We supply handling stations to builders of rolling-mill finishing lines. They want a welding robot arm on its own stand that fixes a printed steel tag to the end of each rebar bundle, which people now do by hand.

1. Six-axis arm: payload 20 kg including the tool, reach 1,813 mm from the turning axis to the wrist centre. The load's centre lies up to 120 mm in front of the tool flange and 80 mm off its axis.
2. Tool flange to ISO 9409-1-50-4-M6. The tool picks up a tag (56 x 110 x 0.3 mm) and a 5 mm weld stud with an 8 mm head, and welds the stud through the tag.
3. Bundle ends stand upright, 400 to 900 mm above the floor and about 1,500 mm from the turning axis. They may lie on any side, so no blind sector.
4. At least 150 degrees/s on the three main axes and 350 on the wrist. Return to a taught spot within 0.1 mm.
5. The foot covers at most 1,000 x 1,000 mm of floor. The complete station weighs at most 550 kg.
6. Mill dust, scale and hosing down: IP65 for motors, gears and electronics.
7. It runs from our cabinet: 400 V servo outputs, 24 V, position data by RS-485, air at 0.5 MPa, and a capacitor-discharge stud welder.
8. Line builders service it themselves. The lines to the tool must be renewable alone, and an axis must find its zero again after a motor change.
9. 200 a year. Making cost at most 20,000 euros without the cabinet.
10. The maker is a general machinery firm with machining, sheet metal, welding, moulding, printing and assembly, and the usual outside foundries, forges, die casters, extruders, gear cutters, heat treaters, electronics houses and component dealers.

## Design

**1. What the arm must hold**

The worst pose is the arm stretched out level. I allow 75 kg of arm beyond the shoulder, its centre 0.83 m out, as an estimate.
- Shoulder (A2): 20 x 9.81 x 1.93 + 75 x 9.81 x 0.83 = about 990 N m.
- Elbow (A3): 20 x 9.81 x 1.15 + 48 x 9.81 x 0.3 = about 370 N m.
- Wrist tilt (A5): the load's centre is 153 + 120 mm ahead and 80 mm aside, a lever of 285 mm. That gives 56 N m, or 59 with the wrist's own parts. Forearm roll (A4) sees the same.
- Flange (A6): 20 x 9.81 x 0.08 = 16 N m.

**2. Links and stand height**

The shoulder stands 160 mm out from the turning axis, the link arm is 780 long, and the forearm is 860 long and set 150 above the elbow. Reach is 160 + 780 + √(860² + 150²) = 1,813 mm. The 150 offset lets the wrist's motors and shafts pass above the elbow's reducer.

A floor-mounted arm would have its shoulder at 520 mm, beside the bundles. On a 1,000 mm pedestal the shoulder is at 1,520. The link arm then stays within 20 degrees of level over the bundles, and the forearm hangs almost upright for bundle ends from 400 to 900 mm.

**3. Gears with little play**

A planetary gearhead with 3 arc minutes of play would let the wrist move 1,813 x 0.00087 = 1.6 mm. So A1 to A3 get cycloidal reducers and A4 to A6 strain wave units, all bought with their main bearings.

| Axis | Ratio | Needed, N m | Rated, N m | Planned degrees/s |
|---|---|---|---|---|
| A1 | 125 | inertia only | 980 | 200 |
| A2 | 145 | 990 | 1,225 | 175 |
| A3 | 121 | 370 | 480 | 190 |
| A4 | 82 | 59 | 80 | 430 |
| A5 | 82 | 59 | 63 | 430 |
| A6 | 50 | 16 | 33 | 630 |

A1 turns about 180 kg m² at full stretch. Its peak of 2,450 N m gives 13.6 rad/s², so it reaches full speed in 0.26 s. A2's motor holds the load with 990 / 145 = 6.8 of its 11 N m, before friction.

The cost aim decides the motor sizes: one type of 3 kW motor for both A1 and A2, one 1.5 kW motor for A3, and the same 400 W motor three times in the wrist.

**4. Wrist motors behind, not at the tip**

Motors for A5 and A6 at the wrist would add 3.2 x 9.81 x 0.86 = 27 N m at the elbow, and their cables would have to twist through A4. Instead, all three wrist motors sit in or on the arm housing. A 10 mm shaft for A6 runs inside an 18 mm tube for A5. Mitre gears and toothed belts under the side covers take the drive to the wrist axes.

**5. A full circle, and cables through its middle**

A fixed stop cannot allow more than one turn. A lug under the column therefore drags a slotted steel plate 22 degrees each way before two shoulder screws hold it. This gives ±185 degrees of working range.

Run outside, each cable needs about 1.6 m of slack on the pedestal, in the dust. Only the weld and control cables go that way. The A1 reducer is hollow, so the harness twists on the axis. A hardened sleeve keeps the oil out of the cable way, and an acetal liner protects the cables.

**6. A one-sided link arm**

A forked link would hold the elbow from both sides but would block the cable loop and put a second bearing in each joint. The link stands on the right of both reducers. It is cranked by 90 mm so that the forearm runs in the plane of the turning axis. The conduit passes through its hollow section.

**7. Stand and foot loads**

With the arm upright, A2's peak of 3,060 N m throws the arm sideways with about 2,200 N. At the floor this makes 3,060 + 2,200 x 1.52 = 6,400 N m. Four 60 mm tubes, 3 mm panels, a 20 mm top and a 900 mm square foot take it to the floor; the bending of top and foot under it must still be worked out. The foot reaches only 0.37 m behind the turning axis, where the station's weight holds against about 468 x 9.81 x 0.37 = 1,700 N m, so M20 anchors through the foot's four holes must tie it to the floor. A solid stand would break the mass limit.

**8. Tool, air and weld current**

A laser-cut plate carries the stud gun, a twin-rod cylinder with a suction cup, a range sensor and a code-reading camera. Weld and control cables part at two sockets on the arm, so the tool's lines come off without opening the harness.

**9. Keeping mill dust and water out**

Connector plate, bottom plate, wrist covers and hand cover have gaskets. The harness leaves the base, and the leads of motor 6 enter the arm, through potted bushings. The cable box on the column only guides the harness and is not sealed.

**Making, at 200 a year**

- Base and column: sand-cast iron, stiff and cheap, where mass moves little.
- Link arm, arm housing, forearm, wrist and wrist covers: sand-cast A356. Dies would not pay back at this number. Sand casting asks for 1 to 1.5 degrees of draft and 3 mm of stock on machined faces.
- Pedestal: laser- and plasma-cut S235 and sawn tube, welded. The top's bolt holes are drilled in a jig.
- Plates, brackets and gaskets: laser cut, some bent.
- Spur gears: 42CrMo4, hobbed and induction hardened. Shafts: C45, hardened where needed and ground.
- A2 buffers: moulded rubber, one shape for both ends.
- Bought: motors, reducers, bearings, seals, belts, mitre gears, connectors, valves, stud gun, sensors.

**Assembly**

1. Weld and paint the pedestal.
2. Join column, A1 reducer and base upside down; add sleeve, cable tube and bottom plate; lower them on to the pedestal's two pins.
3. Fit the A2 reducer, main motors, buffers and link arm.
4. Hang the arm housing with its A3 reducer on the link arm.
5. Fit gear case, A4 reducer and forearm. Build the wrist on a bench and slide it in: spigot first, then the tube's spline, then the inner shaft's.
6. Add motors 4 and 5, lay the harness, close covers, fill oil, zero the axes, mount the tool.

**Service**

Motors 4 and 5 unplug from splines. Motor 6 comes out only with the gear case, after the forearm is taken off. The brakes sit in the motors, so link arm, forearm and tool must hang in slings from a hoist before motors 2 to 5 come off. A1 is zeroed where a gauge feels a notch, A2 to A5 by a pin through holes in both links, and A6 by a forked gauge.

**Check against the brief**

- Payload 20 kg: met for holding still, on rated torque. A5 is the tightest, 59 of 63 N m, so its mean load in the real duty is to be tested.
- Reach: met, 1,813 mm.
- Flange: met, four M6 on a 50 mm circle, a 31.5 mm recess and a 6 mm dowel. Tag pick-up and weld: to be tested.
- Bundle positions: missed for now. They lie within the present axis ranges, but the conduit's shoulder loop bends to about 120 mm there, where 135 is usual. The shorter travel of A2 and A3 must be checked against them.
- No blind sector: missed for now. The range of 370 degrees leaves none, but far from the working sector the process cables bend too tightly. Their life where they bend tightest is to be tested.
- Speeds: not shown yet. The brief's speeds take 150 x 145 / 6 = 3,625 rpm from A2's motor and 350 x 82 / 6 = 4,780 from those of A4 and A5, against about 2,600 and 2,900 at rated power. The motors' top speeds must be confirmed, and heat in the real duty is to be tested.
- Repeatability: to be tested against 0.1 mm, each spot approached from one side: the 1 arc minute of lost motion usual in cycloidal reducers is 0.5 mm at the wrist.
- Foot: met, 900 x 900 mm. The rear connectors overhang it by 43 mm, and their cables reach the floor behind it.
- Mass: met, 250 kg of arm and an estimated 214 of pedestal and 4 of tool make 468 of 550 kg.
- IP65: to be tested. Motors, valve block, range sensor and camera must be ordered to it; their data do not state it yet.
- Cabinet connections: met, with sockets for 400 V, 24 V and RS-485, two air inlets and a weld cable. The weld current returns by the conveyor, which must be wired to the welder on site.
- Tool lines: met. Zeroing: the holes of A2 and A3 must be checked against their shorter travel.
- Cost: not costed; parts and work must be priced against the 20,000 euros before release. Shared motors, sand castings and cut plate serve it.

**Trade-offs I accept, save the cable bends**

- At the ends of A2 and A3 the conduit bends to an estimated 60 mm radius, where 135 is usual. Far from the working sector the process cables flex to about 30 mm, where 75 is usual. Both are wear parts there. The conduit carries 400 V, and even in the working pose its shoulder loop is drawn at only about 120 mm. That loop must be laid wider, and the stops of A2 and A3 must move in to where the conduit keeps 135 mm, by angles to be worked out; the zeroing holes may have to follow. With bundles on any side, the process cables' slack needs a guide that keeps 75 mm all round, and room for it must be found.
- The A2 buffers are for jogging and braking. After a full-speed hit they are renewed, as is the A1 drag plate after a crash. Whether the stops hold the arm in such a hit stays open until their strength is worked out.
- The A356 castings are used as cast, and the wrist's spur gears are not ground after hardening. Strength and noise are to be tested.

To the buyer: the model below does not yet show the cable guide, the wider conduit loop or the shorter travel of A2 and A3. All three hold up its release. The floor anchors are not shown either; they are set on site.

design.py (build123d, millimetres) builds the pieces and their assembly, and ends with product, the parts list, where each made piece names the folder of its shop programs. Its other words: bodies: what moves as one, the first standing still; joins: how the copies of a body hold; joints: a tree, each at 0 in the pose drawn; stops: copies that meet at the end of a range; couples: gears, screws, belts and cables; followers: pushed along until they touch; order: each copy with the way it comes from, and how far; show: about six seconds of the product at work; stands: false if it is held, hung or bolted down; mounted: what a wall, door or bench holds; pushed: stays until it is moved on; yearly: how many are made in a year; spec: the ratings, loads, sizes and flows of such a product; drives: what moves each axis; tools: tool points with their payload; harnesses: wires and cables with their ends, holds and runs, cut to length; tolerances: datums, sizes and fits that matter, by piece. Part 1 of 6:

FILE: design.py
"""Tag welding robot: a six-axis arm (20 kg, 1,813 mm reach) on its pedestal, with a stud gun and tag gripper.

Each link is modelled in its own frame: x toward the next axis, y to the robot's left, z up with the arm stretched out.
"""
import functools
import math
from bisect import bisect
from collections import namedtuple
from itertools import accumulate

from build123d import *


# ---------------------------------------------------------------- kinds of size

# A machined feature: "side" is the way its mouth looks, "top" and "floor" are levels along that axis, "spots" its
# places in the other two axes, "cored" the hole that is there before, "lead" a seat's chamfer if it is not the usual one.
# Kinds: skim (a free face between two corners), pocket, seat (H7), drill, ream (H7), tap (d is the thread).
Cut = namedtuple("Cut", "name kind side top floor d spots cored lead", defaults=([(0, 0)], 0, 0))
# A turned shape from z = 0: steps of (diameter, z at which it ends), outside and inside.
Round = namedtuple("Round", "outside inside edge", defaults=((), 0.5))
# A servo motor: flange at z = 0, shaft toward -z; stator, brake and resolver end at these z.
Motor = namedtuple("Motor", "square pilot pcd thread flange shaft reach stator brake resolver cap")
# A reducer: output face at z = 0, input toward +z; a strain wave unit's size is its flexspline's diameter in tenths of an inch.
Reducer = namedtuple("Reducer", "od pilot hub flange length pcd screws thread bore out_spots out_thread ratio size", defaults=(0,))
Bearing = namedtuple("Bearing", "bore od width")
Axis6 = namedtuple("Axis6", "pose low high speed rated peak")


def polar(radius, angle, centre=(0, 0)):
    return (centre[0] + radius * math.cos(math.radians(angle)), centre[1] + radius * math.sin(math.radians(angle)))


def ring(pcd, count, start=0, centre=(0, 0)):
    return [polar(pcd / 2, start + 360 * k / count, centre) for k in range(count)]


def corners(u, v, centre=(0, 0)):
    return [(centre[0] + a * u, centre[1] + b * v) for a, b in ((1, 1), (-1, 1), (-1, -1), (1, -1))]


def shifted(spots, centre):
    return [(u + centre[0], v + centre[1]) for u, v in spots]


def swung(spots, angle, centre=(0, 0)):
    """Spots of a frame that stands at the centre and is turned by the angle."""
    return [polar(v, angle + 90, polar(u, angle, centre)) for u, v in spots]


def beside(radii, angle, offset):
    """Points on a line that runs parallel to the ray at the angle, so far before it."""
    return [polar(offset, angle - 90, polar(r, angle)) for r in radii]


# ---------------------------------------------------------------- axes

SHOULDER = (160, 520)
LINK_LENGTH, ELBOW_OFFSET, FOREARM_LENGTH, FLANGE_OUT = 780, 150, 860, 153
ELBOW, FOREARM_AXIS, WRIST = (LINK_LENGTH, 0), (0, ELBOW_OFFSET), (FOREARM_LENGTH, 0)
A1 = Axis6(44, -185, 185, 200, 980, 2450)
A2 = Axis6(2, -185, 65, 175, 1225, 3060)
A3 = Axis6(87, -138, 175, 190, 480, 1400)
A4 = Axis6(39, -350, 350, 430, 80, 230)
A5 = Axis6(-89, -130, 130, 430, 63, 137)
A6 = Axis6(0, -350, 350, 630, 33, 73)

# ---------------------------------------------------------------- shop standards

PITCH = {3: 0.5, 4: 0.7, 5: 0.8, 6: 1, 8: 1.25, 10: 1.5, 12: 1.75, 16: 2, 20: 2.5, 36: 1.5}
CLEAR = {3: 3.4, 4: 4.5, 5: 5.5, 6: 6.6, 8: 9, 10: 11, 12: 13.5, 16: 17.5, 20: 22}
HEAD = {3: 5.5, 4: 7, 5: 8.5, 6: 10, 8: 13, 10: 16, 12: 18, 16: 24, 20: 30}
KEY = {3: 2.5, 4: 3, 5: 4, 6: 5, 8: 6, 10: 8, 12: 10, 16: 14, 20: 17}
DRILL_POINT, LONG_DRILL_POINT = 140, 118
TAP_RUNOUT = 3  # pitches drilled beyond a thread
PLAY = 0.05  # off a pilot or shaft that slips into an H7 seat
PRESS = 0.015  # interference of a journal in its bearing, m5
SEAT_PRESS, SMALL_SEAT_PRESS = 0.02, 0.012  # of an outer ring in its housing, N7; less for a small or thin one; the bearings have C3 play
PILOT_SEAT_PRESS = 0.01  # of the 6700 in its steel gear, M6; its thin rings pass nearly all of it on to the balls, so it has MC5 play
PIN_PRESS, IRON_PIN_PRESS = 0.02, 0.012  # of a pin in its reamed hole; less in cast iron, which would crack
DOWEL_PLAY = 0.01  # of a dowel in the piece that is pushed on to it, F7
HUB_PRESS, SLEEVE_PRESS = 0.03, 0.05  # of a shaft in its hub and of a sleeve in a casting, s6
SLIDE = 0.015  # play of a spigot that centres a pulley, g6, and of an outer ring that a spring moves, G6
NEEDLE_PLAY = 0.02  # of a needle bearing's bore over its size, F6
SHIM = 0.5  # picked from 0.3 to 0.8 at assembly
SQUEEZED = 0.8  # share of its thickness that a tightened gasket keeps
LIP_SQUEEZE = 0.8  # of a shaft seal, on its diameter
STOCK = 3  # on machined faces of castings
BACKLASH = 0.06  # modules
DRAFT = 1.5
LEAD_IN, RING_LEAD_IN = 0.5, 1  # chamfer at seats and spigots, and at a seat that an O-ring enters
RING_CORD, RING_GROOVE_WIDE, RING_GROOVE_DEEP = 2, 2.7, 1.6  # O-rings are squeezed by a fifth
# Screws in the moving links are set with thread locker; plugs, threads through a wall, and faces of the oil chambers without an O-ring get sealant

# ---------------------------------------------------------------- bought units

MAIN_MOTOR = Motor(130, 110, 145, 8, 12, 24, 48, 122, 158, 209, 96)
ELBOW_MOTOR = Motor(100, 80, 115, 8, 10, 19, 40, 112, 146, 186, 80)
WRIST_MOTOR = Motor(60, 50, 70, 4, 7, 10, 22, 64, 88, 108, 54)
PILOT_HEIGHT, MOTOR_FLUTES = 3, 32
KEYWAY = {24: (8, 3.3), 19: (6, 2.8)}  # DIN 6885: width, depth in the hub

# Cycloidal reducers for A1 to A3, strain wave units for A4 to A6
REDUCER_1 = Reducer(250, 210, 176, (20, 42), 72, 230, 12, 10, 72, ring(142, 9), 12, 36.75)
REDUCER_2 = Reducer(222, 186, 160, (17, 37), 80, 204, 12, 10, 0, [(49, 0), (-49, 0), *corners(44, 33)], 16, 145)
REDUCER_3 = Reducer(180, 150, 126, (15, 33), 68, 165, 12, 8, 0, [(44, 0), (-44, 0), *corners(39, 25)], 12, 121)
REDUCER_4 = Reducer(146, 104, 96, (2, 18), 30, 128, 8, 6, 34, ring(76, 8), 6, 50, 32)
REDUCER_5 = Reducer(95, 76, 66, (18, 28), 32, 86, 10, 4, 10, ring(35, 10, 18), 5, 80, 25)
REDUCER_6 = Reducer(88, 67, 62, (5, 51), 55, 77, 6, 4, 10, corners(22, 9), 5, 50, 20)
DISCS, MAIN_BEARING, OUT_THREAD = (30, 49), 10, 25  # in the cycloidal reducers, from the output face
BEARING_LEVELS, DISC_LEVELS = (DISCS[0] - MAIN_BEARING, DISCS[1]), (DISCS[0] + 1, DISCS[0] + 10)
PILOT_RING_AT = 5  # from the flange: the O-ring lies round the pilot and seals in the casting's bore, inside the ring of screws
INPUT_2, INPUT_3 = 74, 96  # reach of the input gears from their motors

B6000, B6005, B6700 = Bearing(10, 26, 8), Bearing(25, 47, 12), Bearing(10, 15, 4)
B6800, B6805, B6900, NK10 = Bearing(10, 19, 5), Bearing(25, 37, 7), Bearing(10, 22, 6), Bearing(10, 17, 12)
B6806, B6807, B6814 = Bearing(30, 42, 7), Bearing(35, 47, 7), Bearing(70, 90, 10)
# Reducer 5 has an input shaft in a 6805 and a 6900, one on each side of its cam; a belt pull of 200 N loads them with 310 and 110 N
INPUT_BEARING, TAIL_BEARING = 28, 6  # from the output face
# Radial shaft seals of the gear case and the wrist: bore, outside, width
DRIVE_SEAL, GEAR_SEAL, SHAFT_SEAL = (10, 16, 4), (30, 37, 4), (18, 28, 7)
PINION_SEAL, INNER_SEAL, CROSS_SEAL = (25, 35, 7), (10, 14, 3), (10, 22, 7)


def case_spots(reducer, centre=(0, 0)):
    return ring(reducer.pcd, reducer.screws, 180 / reducer.screws, centre)


def motor_spots(motor, centre=(0, 0), turn=0):
    return ring(motor.pcd, 4, 45 + turn, centre)


# ---------------------------------------------------------------- conduit supports

CONDUIT, PROCESS_CABLE, WELD_CABLE, TOOL_HOSE, CLAMP_BITE = 39, 10, 11, 31, 0.5
TOOL_CABLE = 9  # inside the tool hose the control cable has a plain jacket
P_CLIP_BAND, P_CLIP_WIDE, P_CLIP_REACH = 1.2, 10, 11  # its screw lies that far beside its loop
# A support's sleeve grips in its middle and opens as a trumpet to both ends; the process cables are tied to its outside
SUPPORT_HIGH, SUPPORT_LONG, SUPPORT_GRIP, SUPPORT_WALL, SUPPORT_FLARE, SUPPORT_FOOT = 28, 44, 16, 4, 2.5, 5
SUPPORT_TILT = 12
SUPPORT_SLEEVE = Pos(0, 0, SUPPORT_HIGH) * Rot(0, SUPPORT_TILT, 0)
SUPPORT_SCREWS, SUPPORT_TIE, TIE_ANGLES = [(0, -32), (0, 32)], 20, [(18, -4), (38, 14)]
HOLDER_HIGH, HOLDER_TILT = 62, 35  # the tool hose leaves a tilted sleeve in a bow, which is its slack for A4 and A6
HOLDER_SLEEVE = Pos(0, 0, HOLDER_HIGH) * Rot(0, -HOLDER_TILT, 0)
# Weld and control cable part at two sockets on the arm, so that the tool hose is renewed by itself
ANGLE_THICK, ANGLE_FACE, ANGLE_EAR, ANGLE_SCREWS = 4, 50, 18, [(-28, 8), (26, 12), (0, -26)]
PROCESS_SOCKETS, PROCESS_THREAD, PROCESS_BACK, PROCESS_MOUTH = [(-66, 60), (-66, 94)], 20, 26, 20
# The same angle carries the tool hose's holder, and the conduit's last support on a tongue that is bent down
TONGUE_ROOT, TONGUE_BEND, TONGUE_HALF, TONGUE_LONG, TONGUE_SUPPORT = 52, 35, 42, 28, 18
TONGUE = Pos(0, TONGUE_ROOT, -ANGLE_THICK) * Rot(-TONGUE_BEND, 0, 0) * Pos(0, 0, ANGLE_THICK)
ANGLE_SUPPORTS = [TONGUE * Pos(0, TONGUE_SUPPORT, ANGLE_THICK) * Rot(0, 0, 90), Pos(78, 48, ANGLE_THICK) * Rot(0, 0, 120)]
ANGLE_PLAN = [(-84, 14, 10), (-14, -36, 10), (14, -36, 10), (122, 60, 10), (110, 80, 10)]
ANGLE_THREADS = Cut("support threads", "tap", "+Z", 0, -ANGLE_THICK - 2, 5, SUPPORT_SCREWS)

# ---------------------------------------------------------------- end stops and zero marks

OVERRUN = 2  # degrees from the end of a range to its stop
STUD_BUFFER_D, STUD_BUFFER_HIGH = 16, 8
STUD_THREAD = Cut("buffer thread", "tap", "+Z", 0, -10, 5)
# A1 turns more than once round: a lug under the column drags a slotted plate along two shoulder screws in the base
DRAG_LEVEL, DRAG_THICK, DRAG_R, DRAG_WIDE = 285, 15, 171, 36
DRAG_NOSE, DRAG_NOSE_WIDE, DRAG_SCREW_ANGLE = 133, 24, 40
STOP_SCREW_D, STOP_SCREW_LONG, STOP_SCREW_PLAY = 16, 30, 0.5  # ISO 7379
LUG_RADII, LUG_BUFFER_R, LUG_ANGLE = (122, 148), 140, 15
DRAG_TRAVEL = A1.high + OVERRUN + LUG_ANGLE - 180
LUG_OFFSET = DRAG_NOSE_WIDE / 2 + STUD_BUFFER_HIGH
A1_BUFFERS = [Rot(0, 0, 180 + s * LUG_ANGLE) * Pos(LUG_BUFFER_R, -s * LUG_OFFSET, DRAG_LEVEL + DRAG_THICK / 2) * Rot(-90 * s, 0, 0) for s in (-1, 1)]
# A2: a cam on the link arm squeezes one of two L-shaped blocks against an abutment on the column
A2_STOP_R, A2_CAM_WIDE = 135, 36
A2_STOP_RADII = (A2_STOP_R - A2_CAM_WIDE / 2, A2_STOP_R + A2_CAM_WIDE / 2)
BUFFER_TOP, BUFFER_SOLE, BUFFER_THICK, BUFFER_SCREW, BUFFER_SCREW_D, BUFFER_SCREW_LONG = 48, 98, 24, (95, 85), 10, 25  # along and from a ray through the axis
BUFFER = [(108, BUFFER_TOP, 2), (136, BUFFER_TOP, 2), (136, BUFFER_SOLE, 2), (80, BUFFER_SOLE, 2), (80, 81, 3), (88, 73, 3), (105, 69, 8)]
A2_ABUTMENT, ABUTMENT_REACH, BUFFER_ANGLE = 180 - (A2.low + A2.high) / 2, 130, 60
A2_CAM_ANGLE = A2_ABUTMENT - BUFFER_ANGLE + A2.low - OVERRUN
A2_BUFFERS = [(A2_ABUTMENT + s * BUFFER_ANGLE, s) for s in (-1, 1)]
# A3: a cam on the link arm meets either side of a sleeved pin that is let into the arm housing
A3_CAM, A3_CAM_WIDE, A3_CAM_LONG = 112, 26, 44
STOP_PIN_D, STOP_PIN_LONG, STOP_SLEEVE_D, STOP_SLEEVE_HIGH = 20, 55, 40, 20
# A5: the case of reducer 6 lands on a buffer above or below the root of the fork
A5_BUFFERS = [Pos(FOREARM_LENGTH, 0, 0) * Rot(turn, 0, 0) * Rot(0, A5.high + OVERRUN, 0) * Pos(116, 0, -REDUCER_6.od / 2 - STUD_BUFFER_HIGH) for turn in (0, 180)]
# A1 is zeroed where its gauge feels a notch; the other axes by a gauge pin in reamed holes of both links, A2 at -140, A3 at -75, the rest at 0
A2_ZERO, A3_ZERO, A4_ZERO_SPOT, A5_ZERO_SPOT = -140, -75, (63.5, 0), (54, 0)

# ---------------------------------------------------------------- pedestal

PEDESTAL, PEDESTAL_CORNER, PEDESTAL_CENTRE = 746, 6, (80, 0)
PEDESTAL_HIGH = 1000
TOP_THICK, FOOT_THICK, PANEL_THICK = 20, 12, 3
POST, POST_WALL, POST_AT = 60, 4, 338
POST_LONG = PEDESTAL_HIGH - TOP_THICK - FOOT_THICK
FLOOR_PLATE, FLOOR_WINDOW, ANCHORS = 900, 580, corners(412, 412)

# ---------------------------------------------------------------- base

BASE_PARTING, DRUM_R, DRUM_TOP, DRUM_WALL = 15, 207, 305, 11
PLINTH_R, PLINTH_TOP = 212, 46
FOOT_BOLTS, FOOT_WIDE, FOOT_TOP = corners(152, 180), 68, 32
FOOT_ANGLE = math.degrees(math.atan2(*FOOT_BOLTS[0][::-1]))
FOOT_PINS = [polar(211, FOOT_ANGLE), polar(211, FOOT_ANGLE + 180)]
DECK_UNDER, DECK = 200, 225
BOX_FACE, BOX_HALF, BOX_TOP, BOX_EDGE = -271, 148, 268, 14
WINDOW_HALF, WINDOW_LOW, WINDOW_HIGH = 120, 36, 251
PLATE_SCREWS = [(y, z) for y in (-131, 131) for z in (32, 122, 252)]
GAUGE_BLOCK, GAUGE_AT, GAUGE_FLOOR, GAUGE_SPOT = (20, 54, 55), (-222, 12), BOX_TOP + 1, (22, 311)
TUBE_OD, SLEEVE_BORE, TUBE_BORE, TUBE_TOP = 60, 55, 51, 349  # a steel sleeve for the oil seals, lined for the cables
TUBE_FLANGE, TUBE_SCREWS = 6, ring(84, 4, 45)
BOTTOM_FACE, BOTTOM_D, BOTTOM_HOLE, BOTTOM_THICK, BOTTOM_SCREWS = 7, 372, 328, 2, ring(352, 12, 15)
WEEP_HOLE, WEEP_SPOT = 8, (-152, 0)  # an umbrella valve lets condensate out of the base

PEDESTAL_EARTH = Cut("earth thread", "tap", "+Z", 0, -12, 6, [(-240, 215)])
# P-clips lead the process cables along the base's foot to its front, where their slack for A1 lies: place of the screw and heading
CABLE_CLIP_SPOTS = [((-254, -208), -6), ((-256, -270), 2), ((196, -103), 57), ((216, -122), 46)]
CABLE_CLIP_THREADS = Cut("cable clip threads", "tap", "+Z", 0, -10, 4, [spot for spot, _ in CABLE_CLIP_SPOTS])
PEDESTAL_DRAINS = Cut("drain holes", "drill", "+Z", 0, -TOP_THICK - 1, CLEAR[6], corners(100, 100))  # under the base and its weep valve
PEDESTAL_CUTS = [Cut("base threads", "tap", "+Z", 0, -TOP_THICK - 5, 20, FOOT_BOLTS), Cut("pin holes", "ream", "+Z", 0, -TOP_THICK - 1, 9.97, FOOT_PINS), PEDESTAL_EARTH,
                 CABLE_CLIP_THREADS, PEDESTAL_DRAINS]
DECK_HOLES = Cut("carrier screw holes", "drill", "-Z", DECK_UNDER, DECK, CLEAR[12], REDUCER_1.out_spots)
TUBE_THREADS = Cut("cable tube threads", "tap", "-Z", DECK_UNDER, DECK_UNDER + 12, 5, TUBE_SCREWS)
BOTTOM_THREADS = Cut("bottom plate threads", "tap", "-Z", BOTTOM_FACE, BOTTOM_FACE + 11, 5, BOTTOM_SCREWS)
PLATE_THREADS = Cut("connector plate threads", "tap", "-X", BOX_FACE, BOX_FACE + 12, 5, PLATE_SCREWS)
GAUGE_FACE, GAUGE_TOP = GAUGE_AT[0] - GAUGE_BLOCK[0] / 2, GAUGE_FLOOR + GAUGE_BLOCK[2]
BLOCK_THREADS = Cut("gauge block threads", "tap", "+Z", GAUGE_FLOOR, GAUGE_FLOOR - 10, 5, shifted([(0, -19), (0, 0)], GAUGE_AT))
BLOCK_PIN_D, BLOCK_PIN_LONG = 5, 16
BLOCK_PINS = Cut("gauge block pin holes", "ream", "+Z", GAUGE_FLOOR, GAUGE_FLOOR - BLOCK_PIN_LONG / 2, BLOCK_PIN_D - IRON_PIN_PRESS, shifted([(0, -9.5), (0, 19)], GAUGE_AT))
BLOCK_PADS = BLOCK_THREADS.spots + BLOCK_PINS.spots
ZERO_MARK_Y, ZERO_MARK = -2, (3, 26, 1)  # the line by which A1 is brought near its zero: wide, long, deep
GAUGE_THREAD = Cut("gauge thread", "tap", "-X", GAUGE_FACE, GAUGE_FACE + GAUGE_BLOCK[0] + 3, 8, [GAUGE_SPOT])
GAUGE_CUTS = [Cut("screw seats", "pocket", "+Z", GAUGE_TOP, GAUGE_TOP - 13, 9.5, BLOCK_THREADS.spots),
              Cut("screw holes", "drill", "+Z", GAUGE_TOP - 13, GAUGE_FLOOR - 0.5, CLEAR[5], BLOCK_THREADS.spots), GAUGE_THREAD,
              Cut("pin holes", "ream", "-Z", GAUGE_FLOOR, GAUGE_FLOOR + BLOCK_PIN_LONG / 2 + 1, BLOCK_PIN_D + DOWEL_PLAY, BLOCK_PINS.spots)]
DECK_THREADS = Cut("fixture threads", "tap", "+Z", DECK - 4, DECK_UNDER, 8, ring(310, 6))  # plugged after machining
DRAIN_HOLES = [Cut("drain hole", "drill", side, DRUM_R, DRUM_R - 22, 8, [(0, DECK + 0.5)]) for side in ("+X", "+Y")]  # from the deck to the outside
# The oil of A1 runs down through the carrier and along a drilled rib of the deck to a plug in the front of the drum
DUCT_ANGLE, DUCT_START, DUCT_LEVEL, DUCT_RIB = 20, 58, (DECK_UNDER + DECK) / 2, 28
DUCT_SIDE = Rot(0, 0, DUCT_ANGLE)
OIL_WELL = Cut("oil well", "drill", "+Z", DECK, DUCT_LEVEL, 8, [polar(DUCT_START, DUCT_ANGLE)])
BASE_OIL = Cut("A1 drain", "tap", "+X", DRUM_R - 3, DRUM_R - 20, 16, [(0, DUCT_LEVEL)])
OIL_DUCT = Cut("oil duct", "drill", "+X", BASE_OIL.top, DUCT_START - OIL_WELL.d / 2 - 2, BASE_OIL.d - PITCH[BASE_OIL.d], BASE_OIL.spots)
DECK_EARTH = Cut("earth thread", "tap", "-Z", DECK_UNDER, DECK_UNDER + 12, 6, [(-80, 0)])
BASE_EARTH = Cut("strap thread", "tap", "+Y", BOX_HALF - 2, BOX_HALF - 14, 6, [(PEDESTAL_EARTH.spots[0][0], 47)])
STRAP_SEAT, STRAP_SEAT_TOP, STRAP_SEAT_R = (BASE_EARTH.spots[0][0] - 18, BASE_EARTH.spots[0][0] + 18), 56, 10  # a milled flat under the lug
DRAG_SCREWS = [polar(DRAG_R, s * DRAG_SCREW_ANGLE) for s in (-1, 1)]
STOP_SCREW_SEATS = Cut("stop screw seats", "seat", "+Z", DRAG_LEVEL, DRAG_LEVEL + DRAG_THICK + STOP_SCREW_PLAY - STOP_SCREW_LONG, STOP_SCREW_D, DRAG_SCREWS)
BASE_CUTS = [
    *[Cut("foot", "skim", "-Z", -STOCK, 0, 0, [(0.5 * x, 0.58 * y), (1.28 * x, 1.23 * y)]) for x, y in FOOT_BOLTS],
    Cut("deck underside", "pocket", "-Z", DECK_UNDER - STOCK, DECK_UNDER, 186, cored=50),
    Cut("cable tube bore", "seat", "-Z", DECK_UNDER, DECK + 1, TUBE_OD, cored=50),
    Cut("foot bolt holes", "drill", "-Z", 0, FOOT_TOP + STOCK, CLEAR[20], FOOT_BOLTS),
    Cut("locating holes", "drill", "-Z", 0, 14, 10.2, FOOT_PINS),
    Cut("bottom plate seat", "pocket", "-Z", -STOCK, BOTTOM_FACE, BOTTOM_D + 8, cored=BOTTOM_HOLE - 4),
    DECK_HOLES, TUBE_THREADS, BOTTOM_THREADS, DECK_EARTH,
    Cut("deck face", "pocket", "+Z", DECK + 3 + STOCK, DECK + 3, REDUCER_1.pilot + 6, cored=50),
    Cut("reducer 1 seat", "seat", "+Z", DECK + 3, DECK, REDUCER_1.hub, cored=50), OIL_WELL,
    Cut("drag stop pads", "pocket", "+Z", DRAG_LEVEL + STOCK, DRAG_LEVEL, DRAG_WIDE + 2, DRAG_SCREWS),
    STOP_SCREW_SEATS, Cut("stop screw threads", "tap", "+Z", STOP_SCREW_SEATS.floor, STOP_SCREW_SEATS.floor - 21, 12, DRAG_SCREWS),
    Cut("connector face", "skim", "-X", BOX_FACE - STOCK, BOX_FACE, 0, [(-BOX_HALF - 2, 10), (BOX_HALF + 2, BOX_TOP + 2)]),
    PLATE_THREADS,
    Cut("gauge block pads", "pocket", "+Z", GAUGE_FLOOR + 2, GAUGE_FLOOR, 20, BLOCK_PADS),
    BLOCK_THREADS, BLOCK_PINS,
]

# ---------------------------------------------------------------- rotating column

DISC_UNDER, DISC_TOP, DISC_R, PLATEAU = 308, 337, 202, 350
CASE_1_FACE = DECK + REDUCER_1.flange[1]
A1_MODULE, A1_PINION, A1_WHEEL = 1.5, 30, 102
MOTOR_1_ANGLE, MOTOR_1_FACE = 245, 356
MOTOR_1_SPOT = polar(A1_MODULE * (A1_PINION + A1_WHEEL) / 2, MOTOR_1_ANGLE)
WHEEL_1, TOP_BEARING, SEAL_OD, SEAL_WIDE = (310, 324), 328, 75, 8
CARRIER_BEARING = DECK + REDUCER_1.length - B6814.width
# The upper bearing's outer ring slides in the column under a wave spring, which takes up the stack with about 250 N
SPRING_OD, SPRING_BORE, SPRING_THICK, SPRING_WAVES, SPRING_FREE, SPRING_FITTED, SPRING_BITE = 89, 81, 0.6, 6, 3.5, 2, 0.1
BEARING_ROOF = TOP_BEARING + B6814.width + SPRING_FITTED
A2_FACE, MOTOR_2_FACE, BARREL_R = -175, -20, 116
CASE_2_FACE = A2_FACE + REDUCER_2.flange[1]
# The leg under the shoulder: z, x from and to, y from and to, fullness
LEG_ROWS = [(322, 44, 176, -122, 76, 3), (360, 48, 186, -134, 44, 3.5), (410, 52, 214, -136, -4, 3.5), (480, 66, 246, -134, -52, 3.5)]
LEG_WALL = 14
CABLE_BOX_FLOOR, CABLE_BOX_TOP, CABLE_BOX_WALL = 339, 418, 7
CABLE_BOX_PLAN = [(-126, 100), (-190, 100), (-248, 22), (-248, -22), (-190, -100), (-126, -100)]
CONDUIT_OUTLET, OUTLET_FACE = (-159, 382), -96.5
# A cast wall round motor 1 runs from a post to the leg; a rounded boss under the post carries the conduit's bracket
WALL_RADII, WALL_ANGLES, WALL_TOP = (90, 101), (214, 348), 412
WALL_POST, WALL_POST_D, WALL_POST_TOP = polar(101, WALL_ANGLES[0], MOTOR_1_SPOT), 22, 428
BOSS_PLAN, BOSS_UNDER, BOSS_TOP = [(-176, -106, 25), (-150, -196, 55), (-60, -214, 40), (-44, -150, 10), (-90, -106, 10)], 329, 346
COLUMN_SUPPORT, COLUMN_SUPPORT_TURN, BRACKET_LEVEL, BRACKET_SCREWS = (-111, -385), -35, 347, [(-120, 158), (-150, 158)]
EAR_FACE, EAR_THICK = -130, 18

CASE_1_THREADS = Cut("reducer 1 threads", "tap", "-Z", CASE_1_FACE, CASE_1_FACE + 20, 10, case_spots(REDUCER_1))
MOTOR_1_THREADS = Cut("motor 1 threads", "tap", "+Z", MOTOR_1_FACE, MOTOR_1_FACE - 15, 8, motor_spots(MAIN_MOTOR, MOTOR_1_SPOT, MOTOR_1_ANGLE))
CABLE_BOX_THREADS = Cut("cable box threads", "tap", "+Z", CABLE_BOX_FLOOR, CABLE_BOX_FLOOR - 12, 6, [(-152, 76), (-184, 0), (-152, -60)])
BRACKET_THREADS = Cut("bracket threads", "tap", "+Z", BRACKET_LEVEL, BRACKET_LEVEL - 11, 6, swung(BRACKET_SCREWS, COLUMN_SUPPORT_TURN, COLUMN_SUPPORT))
CASE_2_THREADS = Cut("reducer 2 threads", "tap", "-Y", CASE_2_FACE, CASE_2_FACE + 22, 10, case_spots(REDUCER_2, SHOULDER))
BUFFER_SEAT = CASE_2_FACE + BUFFER_SCREW_LONG - BUFFER_THICK
A2_BUFFER_THREADS = Cut("buffer threads", "tap", "-Y", BUFFER_SEAT, BUFFER_SEAT + 22, 8,
                        [swung([(BUFFER_SCREW[0], -s * BUFFER_SCREW[1])], angle, SHOULDER)[0] for angle, s in A2_BUFFERS])
COLUMN_EARTH = Cut("earth thread", "tap", "+Z", CABLE_BOX_FLOOR, CABLE_BOX_FLOOR - 11, 6, [(-66, 128)])
COLUMN_PADS = CABLE_BOX_THREADS.spots + COLUMN_EARTH.spots
COLUMN_FACES = [Cut(name, "pocket", "+Z", MOTOR_1_FACE + STOCK, MOTOR_1_FACE, d, [spot]) for name, d, spot in (("collar face", 84, (0, 0)), ("motor 1 face", 168, MOTOR_1_SPOT))]
MOTOR_2_THREADS = Cut("motor 2 threads", "tap", "+Y", MOTOR_2_FACE, MOTOR_2_FACE - 15, 8, motor_spots(MAIN_MOTOR, SHOULDER))
COLUMN_OIL = [Cut("A1 filler", "tap", "+Z", PLATEAU - 1, TOP_BEARING - 5, 10, [(4, 82)]),
              Cut("A2 filler", "tap", "+Z", SHOULDER[1] + BARREL_R - 2, SHOULDER[1] + 86, 10, [(SHOULDER[0], -92)]),
              Cut("A2 drain", "tap", "+Y", MOTOR_2_FACE, MOTOR_2_FACE - 30, 10, [(SHOULDER[0], SHOULDER[1] - 75)])]
TRANSPORT_THREADS = Cut("transport threads", "tap", "+Z", DISC_TOP, DISC_TOP - 21, 8, [polar(178, a) for a in (60, 125, 283)])
GATE_FLAT = Cut("gate flat", "skim", "-X", -DISC_R - 4, 2 - DISC_R, 0, [(-34, DISC_UNDER - 1), (34, DISC_TOP + 1)])
COLUMN_CUTS = [
    GATE_FLAT,
    Cut("reducer 1 face", "skim", "-Z", CASE_1_FACE - STOCK, CASE_1_FACE, 0, [(-132, -132), (132, 132)]),
    Cut("reducer 1 seat", "seat", "-Z", CASE_1_FACE, DECK + REDUCER_1.length - 6, REDUCER_1.pilot, cored=196, lead=RING_LEAD_IN),
    Cut("bearing seat", "seat", "-Z", TOP_BEARING - 1, BEARING_ROOF, B6814.od + SLIDE, cored=54),
    CASE_1_THREADS,
    Cut("motor 1 seat", "seat", "+Z", MOTOR_1_FACE, MOTOR_1_FACE - 4, MAIN_MOTOR.pilot, [MOTOR_1_SPOT]),
    Cut("pinion well", "pocket", "+Z", MOTOR_1_FACE - 4, 295, 54, [MOTOR_1_SPOT]),
    Cut("seal seat", "seat", "-Z", BEARING_ROOF, BEARING_ROOF + SEAL_WIDE, SEAL_OD, cored=54),
    Cut("collar seat", "seat", "-Z", BEARING_ROOF + SEAL_WIDE, MOTOR_1_FACE + STOCK + 1, TUBE_OD + 2, cored=54),
    Cut("zero notch", "pocket", "-Z", DISC_UNDER, DISC_UNDER + 10, 12, [(GATE_FLAT.floor - 4, GAUGE_SPOT[0])]),
    Cut("cable box pad", "pocket", "+Z", CABLE_BOX_FLOOR + STOCK, CABLE_BOX_FLOOR, 18, COLUMN_PADS),
    Cut("bracket pads", "pocket", "+Z", BRACKET_LEVEL + STOCK, BRACKET_LEVEL, 24, BRACKET_THREADS.spots),
    Cut("accessory thread", "tap", "+Z", WALL_POST_TOP, WALL_POST_TOP - 14, 8, [WALL_POST]),
    MOTOR_1_THREADS, CABLE_BOX_THREADS, BRACKET_THREADS, COLUMN_EARTH,
    *[Cut("filler seat", "pocket", "+Z", c.top + 3, c.top, 20, c.spots) for c in COLUMN_OIL[:2]],
    Cut("abutment's inside", "pocket", "-Y", CASE_2_FACE - BUFFER_THICK - 1, CASE_2_FACE - STOCK, 2 * BARREL_R + 4, [SHOULDER], 2 * BARREL_R - 16),
    Cut("reducer 2 face", "pocket", "-Y", CASE_2_FACE - STOCK, CASE_2_FACE, 2 * BARREL_R + 4, [SHOULDER], 176),
    Cut("reducer 2 seat", "seat", "-Y", CASE_2_FACE, A2_FACE + REDUCER_2.length - 6, REDUCER_2.pilot, [SHOULDER], 176, RING_LEAD_IN),
    Cut("buffer screw seats", "pocket", "-Y", CASE_2_FACE, BUFFER_SEAT, 14, A2_BUFFER_THREADS.spots),
    CASE_2_THREADS, A2_BUFFER_THREADS,
    Cut("zeroing hole", "ream", "-Y", EAR_FACE, EAR_FACE + EAR_THICK + 1, 8, [polar(A2_STOP_R, -A2_ZERO, SHOULDER)]),
    Cut("motor 2 face", "pocket", "+Y", MOTOR_2_FACE + STOCK, MOTOR_2_FACE, 180, [SHOULDER], 100),
    Cut("motor 2 seat", "seat", "+Y", MOTOR_2_FACE, MOTOR_2_FACE - 4, MAIN_MOTOR.pilot, [SHOULDER], 100),
    MOTOR_2_THREADS, *COLUMN_OIL,
]

# ---------------------------------------------------------------- link arm

A3_FACE, LINK_WALL = -85, 8
# x, y from and to, half height, fullness; both ends close as cushions about the axes
LINK_ROWS = [(0, -243, -180, 112, 4.5), (50, -249, -181, 108, 4.5), (130, -255, -182, 93, 4.5), (210, -257, -182, 82, 4.5), (300, -252, -176, 78, 4.5),
             (450, -226, -142, 75, 4.5), (600, -197, -107, 70, 4.5), (690, -172, -101, 76, 4.5), (780, -146, -100, 86, 4.5)]
SHOULDER_HUB_R, ELBOW_HUB_R = 107, 78
SHOULDER_FLOOR, ELBOW_FLOOR = -216, -116
SHOULDER_OPENING = [(-70, 84, 70), (70, 80, 90), (182, 26, 16)]  # half outlines: x, z, corner radius
ELBOW_OPENING = [(622, 24, 14), (720, 64, 80), (846, 64, 58)]
SHOULDER_PAD, ELBOW_PAD, FIXTURE_HALF = (112, -209), (708, ELBOW_FLOOR), 46  # their threads hold the casting for machining
LINK_SUPPORT, LINK_SUPPORT_TURN = (130, -4), 0
A2_CAM_FACE, A3_CAM_FACE = CASE_2_FACE - 4, A3_FACE + 4
SCOOP_ROWS, SCOOP_HALF = [(212, -258), (232, -255), (300, -250), (450, -224), (572, -200.6), (596, -199)], 50  # the shallow panel in the outer face: x, floor
LINK_PLUGS = [(200, -252, 50), (604, -190, 42)]  # x, seat, z each side

SHOULDER_SEATS = Cut("shoulder screw seats", "pocket", "-Y", SHOULDER_FLOOR - 1, SHOULDER_FLOOR + 19, 29, REDUCER_2.out_spots)
ELBOW_SEATS = Cut("elbow screw seats", "pocket", "-Y", ELBOW_FLOOR - 1, ELBOW_FLOOR + 14, 23, shifted(REDUCER_3.out_spots, ELBOW))
LINK_FIXTURE_THREADS = [Cut("fixture threads", "tap", "-Y", y, y + deep, 6, [(x, -FIXTURE_HALF), (x, FIXTURE_HALF)]) for (x, y), deep in ((SHOULDER_PAD, 30), (ELBOW_PAD, 18))]
LINK_SUPPORT_THREADS = Cut("support threads", "tap", "-Y", SHOULDER_PAD[1], SHOULDER_PAD[1] + 12, 5, swung(SUPPORT_SCREWS, LINK_SUPPORT_TURN, LINK_SUPPORT))
LINK_PLUG_THREADS = [Cut("accessory threads", "tap", "-Y", y, y + 12, 8, [(x, -z), (x, z)]) for x, y, z in LINK_PLUGS]
SHOULDER_WASHER, ELBOW_WASHER = (28, 17, 2.5), (22, 13, 2)  # hardened: the casting bears the screws' full preload
LINK_EARTH = Cut("earth thread", "tap", "-Y", -189, -179, 6, [(165, -8)])
LINK_ZERO_HOLES = [Cut("zeroing hole, reamed to its floor", "drill", "+Y", y, y - 12, 8, [(x, 0)]) for x, y in ((A2_STOP_R, A2_CAM_FACE), (LINK_LENGTH - A3_CAM, A3_CAM_FACE))]
LINK_CUTS = [
    Cut("shoulder hub face", "pocket", "+Y", A2_FACE + 8, A2_FACE + 3, 2 * SHOULDER_HUB_R + 4),
    Cut("elbow hub face", "pocket", "+Y", A3_FACE + 9, A3_FACE + 3, 2 * ELBOW_HUB_R + 2, [ELBOW]),
    Cut("reducer 2 seat", "seat", "+Y", A2_FACE + 3, A2_FACE, REDUCER_2.hub),
    Cut("reducer 3 seat", "seat", "+Y", A3_FACE + 3, A3_FACE, REDUCER_3.hub, [ELBOW]),
    Cut("shoulder screw holes", "drill", "+Y", A2_FACE, SHOULDER_SEATS.floor - 1, CLEAR[16], SHOULDER_SEATS.spots),
    Cut("elbow screw holes", "drill", "+Y", A3_FACE, ELBOW_SEATS.floor - 1, CLEAR[12], ELBOW_SEATS.spots),
    Cut("hub recess", "pocket", "-Y", SHOULDER_FLOOR - 1, SHOULDER_FLOOR + 1.5, 134),
    SHOULDER_SEATS, ELBOW_SEATS,
    *[Cut("accessory seats", "pocket", "-Y", c.top - 8, c.top, 20, c.spots) for c in LINK_PLUG_THREADS],
    Cut("earth seat", "pocket", "-Y", LINK_EARTH.top - STOCK, LINK_EARTH.top, 26, shifted([(0, 0), (0, 14)], LINK_EARTH.spots[0])),
    *LINK_FIXTURE_THREADS, LINK_SUPPORT_THREADS, *LINK_PLUG_THREADS, LINK_EARTH, *LINK_ZERO_HOLES,
]

# ---------------------------------------------------------------- arm housing

ARM_REAR, ARM_FRONT, ARM_TOP, ARM_HALF = 38, 160, 235, 78
# The head flows from the wrist motors' face into the round nose: x, half width, z from and to, fullness
ARM_ROWS = [(35, 76, 72, 230, 5), (72, 79, 68, 233, 4.5), (105, 78, 70, 231, 3.3), (135, 75, 74, 226, 2.4), (163, 74, 76, 224, 2)]
# The keel under it narrows toward the pad: z, x from and to, half width, fullness
KEEL_ROWS = [(-64, 66, 124, 48, 3), (-58, 52, 134, 58, 3.2), (-44, 42, 139, 65, 3.5), (0, 37, 140, 73, 4), (50, 37, 141, 77, 4.5), (95, 38, 147, 76, 4), (140, 44, 150, 66, 3.5)]
ARM_WALL, ARM_PAD, ARM_PLATFORM = 12, [(74, -40, 9), (105, -40, 9), (105, -88, 9), (74, -88, 9)], (46, 130, 52)
ARM_CHEEK = [(-88, 20, 16), (-84, 140, 30), (60, 140, 16), (60, 20, 16)]
ARM_SCOOP, SCOOP_FLOOR = [(70, -72, 4), (96, -20, 30), (100, 98, 5), (148, 98, 4), (116, -10, 60), (102, -72, 4)], -64
ELBOW_BARREL_R, CHEEK_HALF = 98, 50
CASE_3_FACE, MOTOR_3_FACE = A3_FACE + REDUCER_3.flange[1], 80
WRIST_MODULE, WRIST_PINION, WRIST_WHEEL = 1, 34, 56
DRIVE_ANGLES = (135, 45)
DRIVE_SPOTS = [polar(WRIST_MODULE * (WRIST_PINION + WRIST_WHEEL) / 2, a) for a in DRIVE_ANGLES]  # shafts 4 and 5 in y and z
NOSE_PILOT = 114
CASE_DOWEL_D, CASE_DOWEL_LONG, CASE_DOWELS = 6, 20, ring(REDUCER_4.pcd, 2)  # they line shafts 4 and 5 up with their motors
RECESS_3, RECESS_3_WALL = REDUCER_3.od + 3, 9  # the wall parts the recess of reducer 3 from the motor room
HAND_HOLE, HAND_HOLE_D, HAND_COVER_D = (98, 122), 80, 106
PLUG_ROOM, PLUG_ROOM_D = (109, 88), 30  # for the plug of motor 6
HAND_SCREWS, GROMMET_HOLE = ring(92, 4, 45), 26
A3_BUFFER = polar(A3_CAM, (A3.low + A3.high) / 2)
ANGLE_SPOT, ANGLE_TURN, VALVE_SPOT, VALVE_SCREWS = (90, 28), -10, (76, -28), [(-20, 0), (6, 0)]
VALVE_HALF, VALVE_PORTS, VALVE_INLETS = 29, [(-29.5, 27), (-15.5, 27), (-15.5, 15)], [(-26, 25), (-2, 25)]
AIR_THREAD, COUPLING_BODY, COUPLING_BEND, COUPLING_BEND_R, COUPLING_TAIL = 12, 46, 40, 20, 12
COUPLING_END = Pos(COUPLING_BEND_R, 0, COUPLING_BODY) * Rot(0, COUPLING_BEND, 0) * Pos(-COUPLING_BEND_R, 0, 0)

CASE_3_THREADS = Cut("reducer 3 threads", "tap", "-Y", CASE_3_FACE, CASE_3_FACE + 20, 8, case_spots(REDUCER_3))
STOP_PIN_HOLE = Cut("stop pin hole", "seat", "-Y", 1 - ARM_HALF, 1 - ARM_HALF + STOP_PIN_LONG - STOP_SLEEVE_HIGH, STOP_PIN_D - HUB_PRESS, [A3_BUFFER])
MOTOR_3_THREADS = Cut("motor 3 threads", "tap", "+Y", MOTOR_3_FACE, MOTOR_3_FACE - 17, 8, motor_spots(ELBOW_MOTOR))
HAND_THREADS = Cut("cover threads", "tap", "+Y", MOTOR_3_FACE, MOTOR_3_FACE - 10, 4, shifted(HAND_SCREWS, HAND_HOLE))
NOSE_THREADS = Cut("gear case threads", "tap", "+X", ARM_FRONT, ARM_FRONT - 14, 6, case_spots(REDUCER_4, FOREARM_AXIS))
NOSE_DOWELS = Cut("dowel holes", "ream", "+X", ARM_FRONT, ARM_FRONT - CASE_DOWEL_LONG / 2, CASE_DOWEL_D - PIN_PRESS, shifted(CASE_DOWELS, FOREARM_AXIS))
REAR_MOTOR_THREADS = Cut("motor 4 and 5 threads", "tap", "-X", ARM_REAR, ARM_REAR + 14, 4,
                         [p for c in shifted(DRIVE_SPOTS, FOREARM_AXIS) for p in motor_spots(WRIST_MOTOR, c)])
ARM_ANGLE_THREADS = Cut("socket angle threads", "tap", "+Z", ARM_TOP, ARM_TOP - 13, 6, swung(ANGLE_SCREWS, ANGLE_TURN, ANGLE_SPOT))
VALVE_THREADS = Cut("valve block threads", "tap", "+Z", ARM_TOP, ARM_TOP - 10, 5, shifted(VALVE_SCREWS, VALVE_SPOT))
BREATHER_THREAD = Cut("breather thread", "tap", "-Y", 1 - ARM_HALF, 15 - ARM_HALF, 10, [(68, 160)])
LIFTING_THREADS = Cut("lifting threads", "tap", "-Y", -CHEEK_HALF, 7, 8, [(-62, 112), (12, 120)])
ARM_EARTH = Cut("earth thread", "tap", "+Y", MOTOR_3_FACE, MOTOR_3_FACE - 12, 6, [(0, 61)])
ARM_OIL = Cut("A3 filler", "tap", "-X", 3 - ELBOW_BARREL_R, -70, 10, [(0, 0)])
ARM_CUTS = [
    Cut("reducer 3 face", "pocket", "-Y", -ARM_HALF - 1, CASE_3_FACE, RECESS_3, cored=140),
    Cut("reducer 3 seat", "seat", "-Y", CASE_3_FACE, A3_FACE + REDUCER_3.length - 6, REDUCER_3.pilot, cored=140, lead=RING_LEAD_IN),
    Cut("buffer seat", "pocket", "-Y", -ARM_HALF - 2, STOP_PIN_HOLE.top, STOP_SLEEVE_D + 4, [A3_BUFFER]),
    Cut("breather seat", "pocket", "-Y", -ARM_HALF - 2, BREATHER_THREAD.top, 24, BREATHER_THREAD.spots),
    CASE_3_THREADS, STOP_PIN_HOLE, BREATHER_THREAD,
    Cut("zeroing hole", "ream", "-Y", -CHEEK_HALF, 5, 8, [polar(A3_CAM, 180 + A3_ZERO)]),
    Cut("left face", "skim", "+Y", MOTOR_3_FACE + STOCK, MOTOR_3_FACE, 0, [(-76, -76), (156, 180)]),
    Cut("motor 3 seat", "seat", "+Y", MOTOR_3_FACE, MOTOR_3_FACE - 4, ELBOW_MOTOR.pilot, cored=70),
    MOTOR_3_THREADS, HAND_THREADS, ARM_EARTH,
    Cut("front face", "skim", "+X", ARM_FRONT + STOCK + 1, ARM_FRONT, 0, [(-ARM_HALF, ELBOW_OFFSET - ARM_HALF), (ARM_HALF, ELBOW_OFFSET + ARM_HALF)]),
    Cut("gear case seat", "seat", "+X", ARM_FRONT, ARM_FRONT - 24, NOSE_PILOT, [FOREARM_AXIS], 104),
    NOSE_THREADS, NOSE_DOWELS,
    Cut("motor 4 and 5 faces", "pocket", "-X", ARM_REAR - STOCK - 1, ARM_REAR, 82, shifted(DRIVE_SPOTS, FOREARM_AXIS)),
    Cut("motor 4 and 5 seats", "seat", "-X", ARM_REAR, ARM_REAR + 13, WRIST_MOTOR.pilot, shifted(DRIVE_SPOTS, FOREARM_AXIS)),
    REAR_MOTOR_THREADS,
    Cut("filler seat", "pocket", "-X", ARM_OIL.top - 4, ARM_OIL.top, 20, ARM_OIL.spots), ARM_OIL,
    Cut("platform", "skim", "+Z", ARM_TOP + STOCK + 1, ARM_TOP, 0, [(ARM_PLATFORM[0] - 2, -ARM_PLATFORM[2] - 2), (ARM_PLATFORM[1] + 2, ARM_PLATFORM[2] + 2)]),
    ARM_ANGLE_THREADS, VALVE_THREADS,
]

# ---------------------------------------------------------------- forearm and wrist

A4_FACE, TUBE_START, COLLAR_END, TUBE_END = 238, 250, 263, 560
COLLAR_R, FOREARM_R, CUFF_R, FOREARM_WALL = 69, 55, 58, 7
COLLAR_PILOT, SPIGOT_D, SPIGOT_START = 102, 102, 535
CUFF_SCREW_AT, CUFF_SCREW_ANGLES = 547, [45 + 90 * k + a for k in range(4) for a in (-15, 0, 15)]
COLLAR_HOLES = Cut("collar screw holes", "drill", "-X", TUBE_START, COLLAR_END + 2, CLEAR[5], ring(127, 8, 22.5))
FOREARM_CUTS = [
    Cut("collar face", "skim", "-X", TUBE_START - STOCK, TUBE_START, 0, [(-70, -70), (70, 70)]),
    Cut("collar seat", "seat", "-X", TUBE_START, TUBE_START + 5, COLLAR_PILOT, cored=92),
    COLLAR_HOLES, Cut("zeroing hole", "ream", "-X", TUBE_START, COLLAR_END + 1, 5, [A4_ZERO_SPOT]),
    Cut("cuff face", "skim", "+X", TUBE_END + STOCK, TUBE_END, 0, [(-60, -60), (60, 60)]),
    Cut("wrist seat", "seat", "+X", TUBE_END, SPIGOT_START - 1, SPIGOT_D, cored=92),
]

WRIST_HALF, FORK_HALF, FORK_START = 64, 47, 750
CHAMBER_START, CHAMBER_END = 638, 728  # the oil bath of two mitre pairs
COVER_START, COVER_HALF, WRIST_R, COVER_CORNER = 600, 54, 60, 32
GASKET, COVER_HIGH, COVER_WALL, COVER_RIM = 1, 28, 4, 12
COVER_SCREWS = [(x, s * z) for x, z in ((612, 39), (705, 50), (800, 52), (898, 38)) for s in (-1, 1)]
BEVEL_5_AT, BEVEL_6_AT = 655, 700  # apexes of the mitre pairs
PINION_BEARING = 23  # from the apex
CARTRIDGE_NOSE, CARTRIDGE_D, CARTRIDGE_SEAT, CARTRIDGE_FLANGE = 35, 48, 59, 66  # from the apex
CARTRIDGE_SCREWS = ring(57, 4, 45)
A5_FACE = -36

CASE_5_FACE = A5_FACE - REDUCER_5.flange[0]


def cartridge_cuts(side, spot, top, thread=8):
    """Flange recess, bore and threads for a bevel cartridge and the shim that sets its gear's backlash."""
    s, floor = 1 if side[0] == "+" else -1, CARTRIDGE_SEAT - SHIM
    return [Cut("cartridge recess", "pocket", side, s * top, s * floor, CARTRIDGE_FLANGE + 1, [spot], 38),
            Cut("cartridge seat", "seat", side, s * floor, s * 40, CARTRIDGE_D, [spot], 38),
            Cut("cartridge threads", "tap", side, s * floor, s * (floor - thread), 4, shifted(CARTRIDGE_SCREWS, spot))]


CASE_5_THREADS = Cut("reducer 5 threads", "tap", "-Y", CASE_5_FACE, 2 - FORK_HALF, 4, case_spots(REDUCER_5, WRIST))
RETAINER_THREADS = Cut("retainer threads", "tap", "-X", BEVEL_5_AT - PINION_BEARING - B6005.width, BEVEL_5_AT - PINION_BEARING - 3, 4, ring(58, 3, 90))
COVER_THREADS = [Cut("cover threads", "tap", side, s * WRIST_HALF, s * (WRIST_HALF - 10), 4, COVER_SCREWS) for side, s in (("-Y", -1), ("+Y", 1))]
ROLLER_D, ROLLER_THROW, ROLLER_HUB = 32, 4, 16  # the tensioners run on the belts' backs, eccentric on their screws, and take up 2 mm each way
ROLLER_SPOTS = [(-80, 17), (-80, 20)]  # from A5
ROLLER_THREADS = [Cut("tensioner thread", "tap", side, s * WRIST_HALF, s * (WRIST_HALF - 11), 6, [(FOREARM_LENGTH + x + ROLLER_THROW, -s * z)])
                  for side, s, (x, z) in zip(("-Y", "+Y"), (-1, 1), ROLLER_SPOTS)]
END_BEARING = CHAMBER_END + 0.5  # of needles, in which the end of shaft 6 floats; pressed in with retaining compound
WRIST_OIL = [Cut("oil plug thread", "tap", side, 59 * s, 42 * s, 8, [(690, 0)]) for side, s in (("+Z", 1), ("-Z", -1))]  # filler and drain
WRIST_CUTS = [
    Cut("right face", "skim", "-Y", -WRIST_HALF - STOCK, -WRIST_HALF, 0, [(596, -64), (924, 64)]),
    *cartridge_cuts("-Y", (BEVEL_5_AT, 0), WRIST_HALF),
    Cut("gear way", "pocket", "-Y", -40, -10, 44.5, [(BEVEL_5_AT, 0)], 30),
    Cut("reducer 5 recess", "pocket", "-Y", -WRIST_HALF, CASE_5_FACE, REDUCER_5.od + 1, [WRIST], 38),
    Cut("reducer 5 seat", "seat", "-Y", CASE_5_FACE, 1 - FORK_HALF, REDUCER_5.pilot, [WRIST], 38),
    CASE_5_THREADS,
    Cut("left face", "skim", "+Y", WRIST_HALF + STOCK, WRIST_HALF, 0, [(596, -64), (924, 64)]),
    *cartridge_cuts("+Y", (BEVEL_6_AT, 0), WRIST_HALF), *cartridge_cuts("+Y", WRIST, WRIST_HALF, 13),
    Cut("zeroing hole", "ream", "+Y", WRIST_HALF, FORK_HALF - 1, 5, shifted([A5_ZERO_SPOT], WRIST)),
    *COVER_THREADS, *ROLLER_THREADS,
    Cut("spigot face", "skim", "-X", SPIGOT_START - STOCK, SPIGOT_START, 0, [(-60, -60), (60, 60)]),
    Cut("spigot", "spigot", "-X", SPIGOT_START, TUBE_END, SPIGOT_D - 3 * PLAY, cored=2 * CUFF_R + 2),
    Cut("retainer recess", "pocket", "-X", RETAINER_THREADS.top - STOCK - 1, RETAINER_THREADS.top, 75, cored=38),
    Cut("bearing seat", "seat", "-X", RETAINER_THREADS.top, BEVEL_5_AT - PINION_BEARING, B6005.od - SEAT_PRESS, cored=38),
    Cut("pinion way", "pocket", "-X", BEVEL_5_AT - PINION_BEARING, CHAMBER_START + 1, 44, cored=38),
    Cut("end bearing seat", "ream", "-X", CHAMBER_END, END_BEARING + NK10.width + 0.5, NK10.od - SMALL_SEAT_PRESS),
    RETAINER_THREADS,
]
COVER_SEATS = Cut("screw seats", "pocket", "+Z", COVER_HIGH + 1, COVER_HIGH - 12, 8, shifted(COVER_SCREWS, (-FOREARM_LENGTH, 0)))
COVER_CUTS = [
    Cut("joint face", "skim", "-Z", -STOCK - 1, 0, 0, [(COVER_START - FOREARM_LENGTH - 2, -62), (62, 62)]),
    Cut("screw holes", "drill", "-Z", 0, COVER_SEATS.floor + 1, CLEAR[4], COVER_SEATS.spots),
    Cut("way for the gauge pin", "drill", "-Z", 0, COVER_HIGH, CLEAR[5], [A5_ZERO_SPOT]),  # in the rim, outside the sealed room
    COVER_SEATS,
]

SWIVEL_R, SWIVEL_HALF, SWIVEL_FRONT = 41, 43, 84
SWIVEL_FLANK = CARTRIDGE_NOSE + B6807.width  # machined, to run clear of the cast fork
A6_FACE = SWIVEL_FRONT + REDUCER_6.flange[1]
SWIVEL_CHAMBER = Cut("gear chamber", "pocket", "+Y", CARTRIDGE_NOSE - 1, A5_FACE + 8, 45)
CASE_6_THREADS = Cut("reducer 6 threads", "tap", "+X", SWIVEL_FRONT, SWIVEL_FRONT - 11, 4, case_spots(REDUCER_6))
SWIVEL_GREASE = [Cut("grease plug thread", "tap", side, s * SWIVEL_R, 19 * s, 8, [(0, 10)]) for side, s in (("+Z", 1), ("-Z", -1))]  # inlet and outlet
SWIVEL_CUTS = [
    *[Cut("flank", "skim", side, s * (SWIVEL_HALF + STOCK), s * SWIVEL_FLANK, 0, [(-42, -42), (SWIVEL_FRONT + 4, 42)]) for side, s in (("+Y", 1), ("-Y", -1))],
    Cut("bearing seat", "seat", "+Y", SWIVEL_FLANK, CARTRIDGE_NOSE - 1, B6807.od, cored=38),  # reducer 5 locates the swivel, and this bearing's outer ring floats
    SWIVEL_CHAMBER, Cut("zeroing hole", "ream", "+Y", SWIVEL_FLANK, SWIVEL_FLANK - 6, 5, [A5_ZERO_SPOT]),
    Cut("reducer 5 relief", "pocket", "-Y", -SWIVEL_HALF - STOCK, A5_FACE - 2, 2 * SWIVEL_R + 2),
    Cut("reducer 5 seat", "seat", "-Y", A5_FACE - 2, A5_FACE, REDUCER_5.hub),
    Cut("output screw holes", "drill", "-Y", A5_FACE, SWIVEL_CHAMBER.floor + 1, CLEAR[5], REDUCER_5.out_spots),
    Cut("front face", "skim", "+X", SWIVEL_FRONT + STOCK, SWIVEL_FRONT, 0, [(-46, -46), (46, 46)]),
    *cartridge_cuts("+X", (0, 0), SWIVEL_FRONT),
    Cut("pinion way", "pocket", "+X", 40, 8, 44, cored=38),
    CASE_6_THREADS,
]

# ---------------------------------------------------------------- gears, shafts and pulleys

TUBE_LONG = TUBE_TOP - DECK_UNDER
CABLE_TUBE = Round([(98, TUBE_FLANGE), (SLEEVE_BORE - 4 * PLAY, TUBE_FLANGE + TUBE_LONG)], [(TUBE_BORE, TUBE_FLANGE + TUBE_LONG)], 0.8)
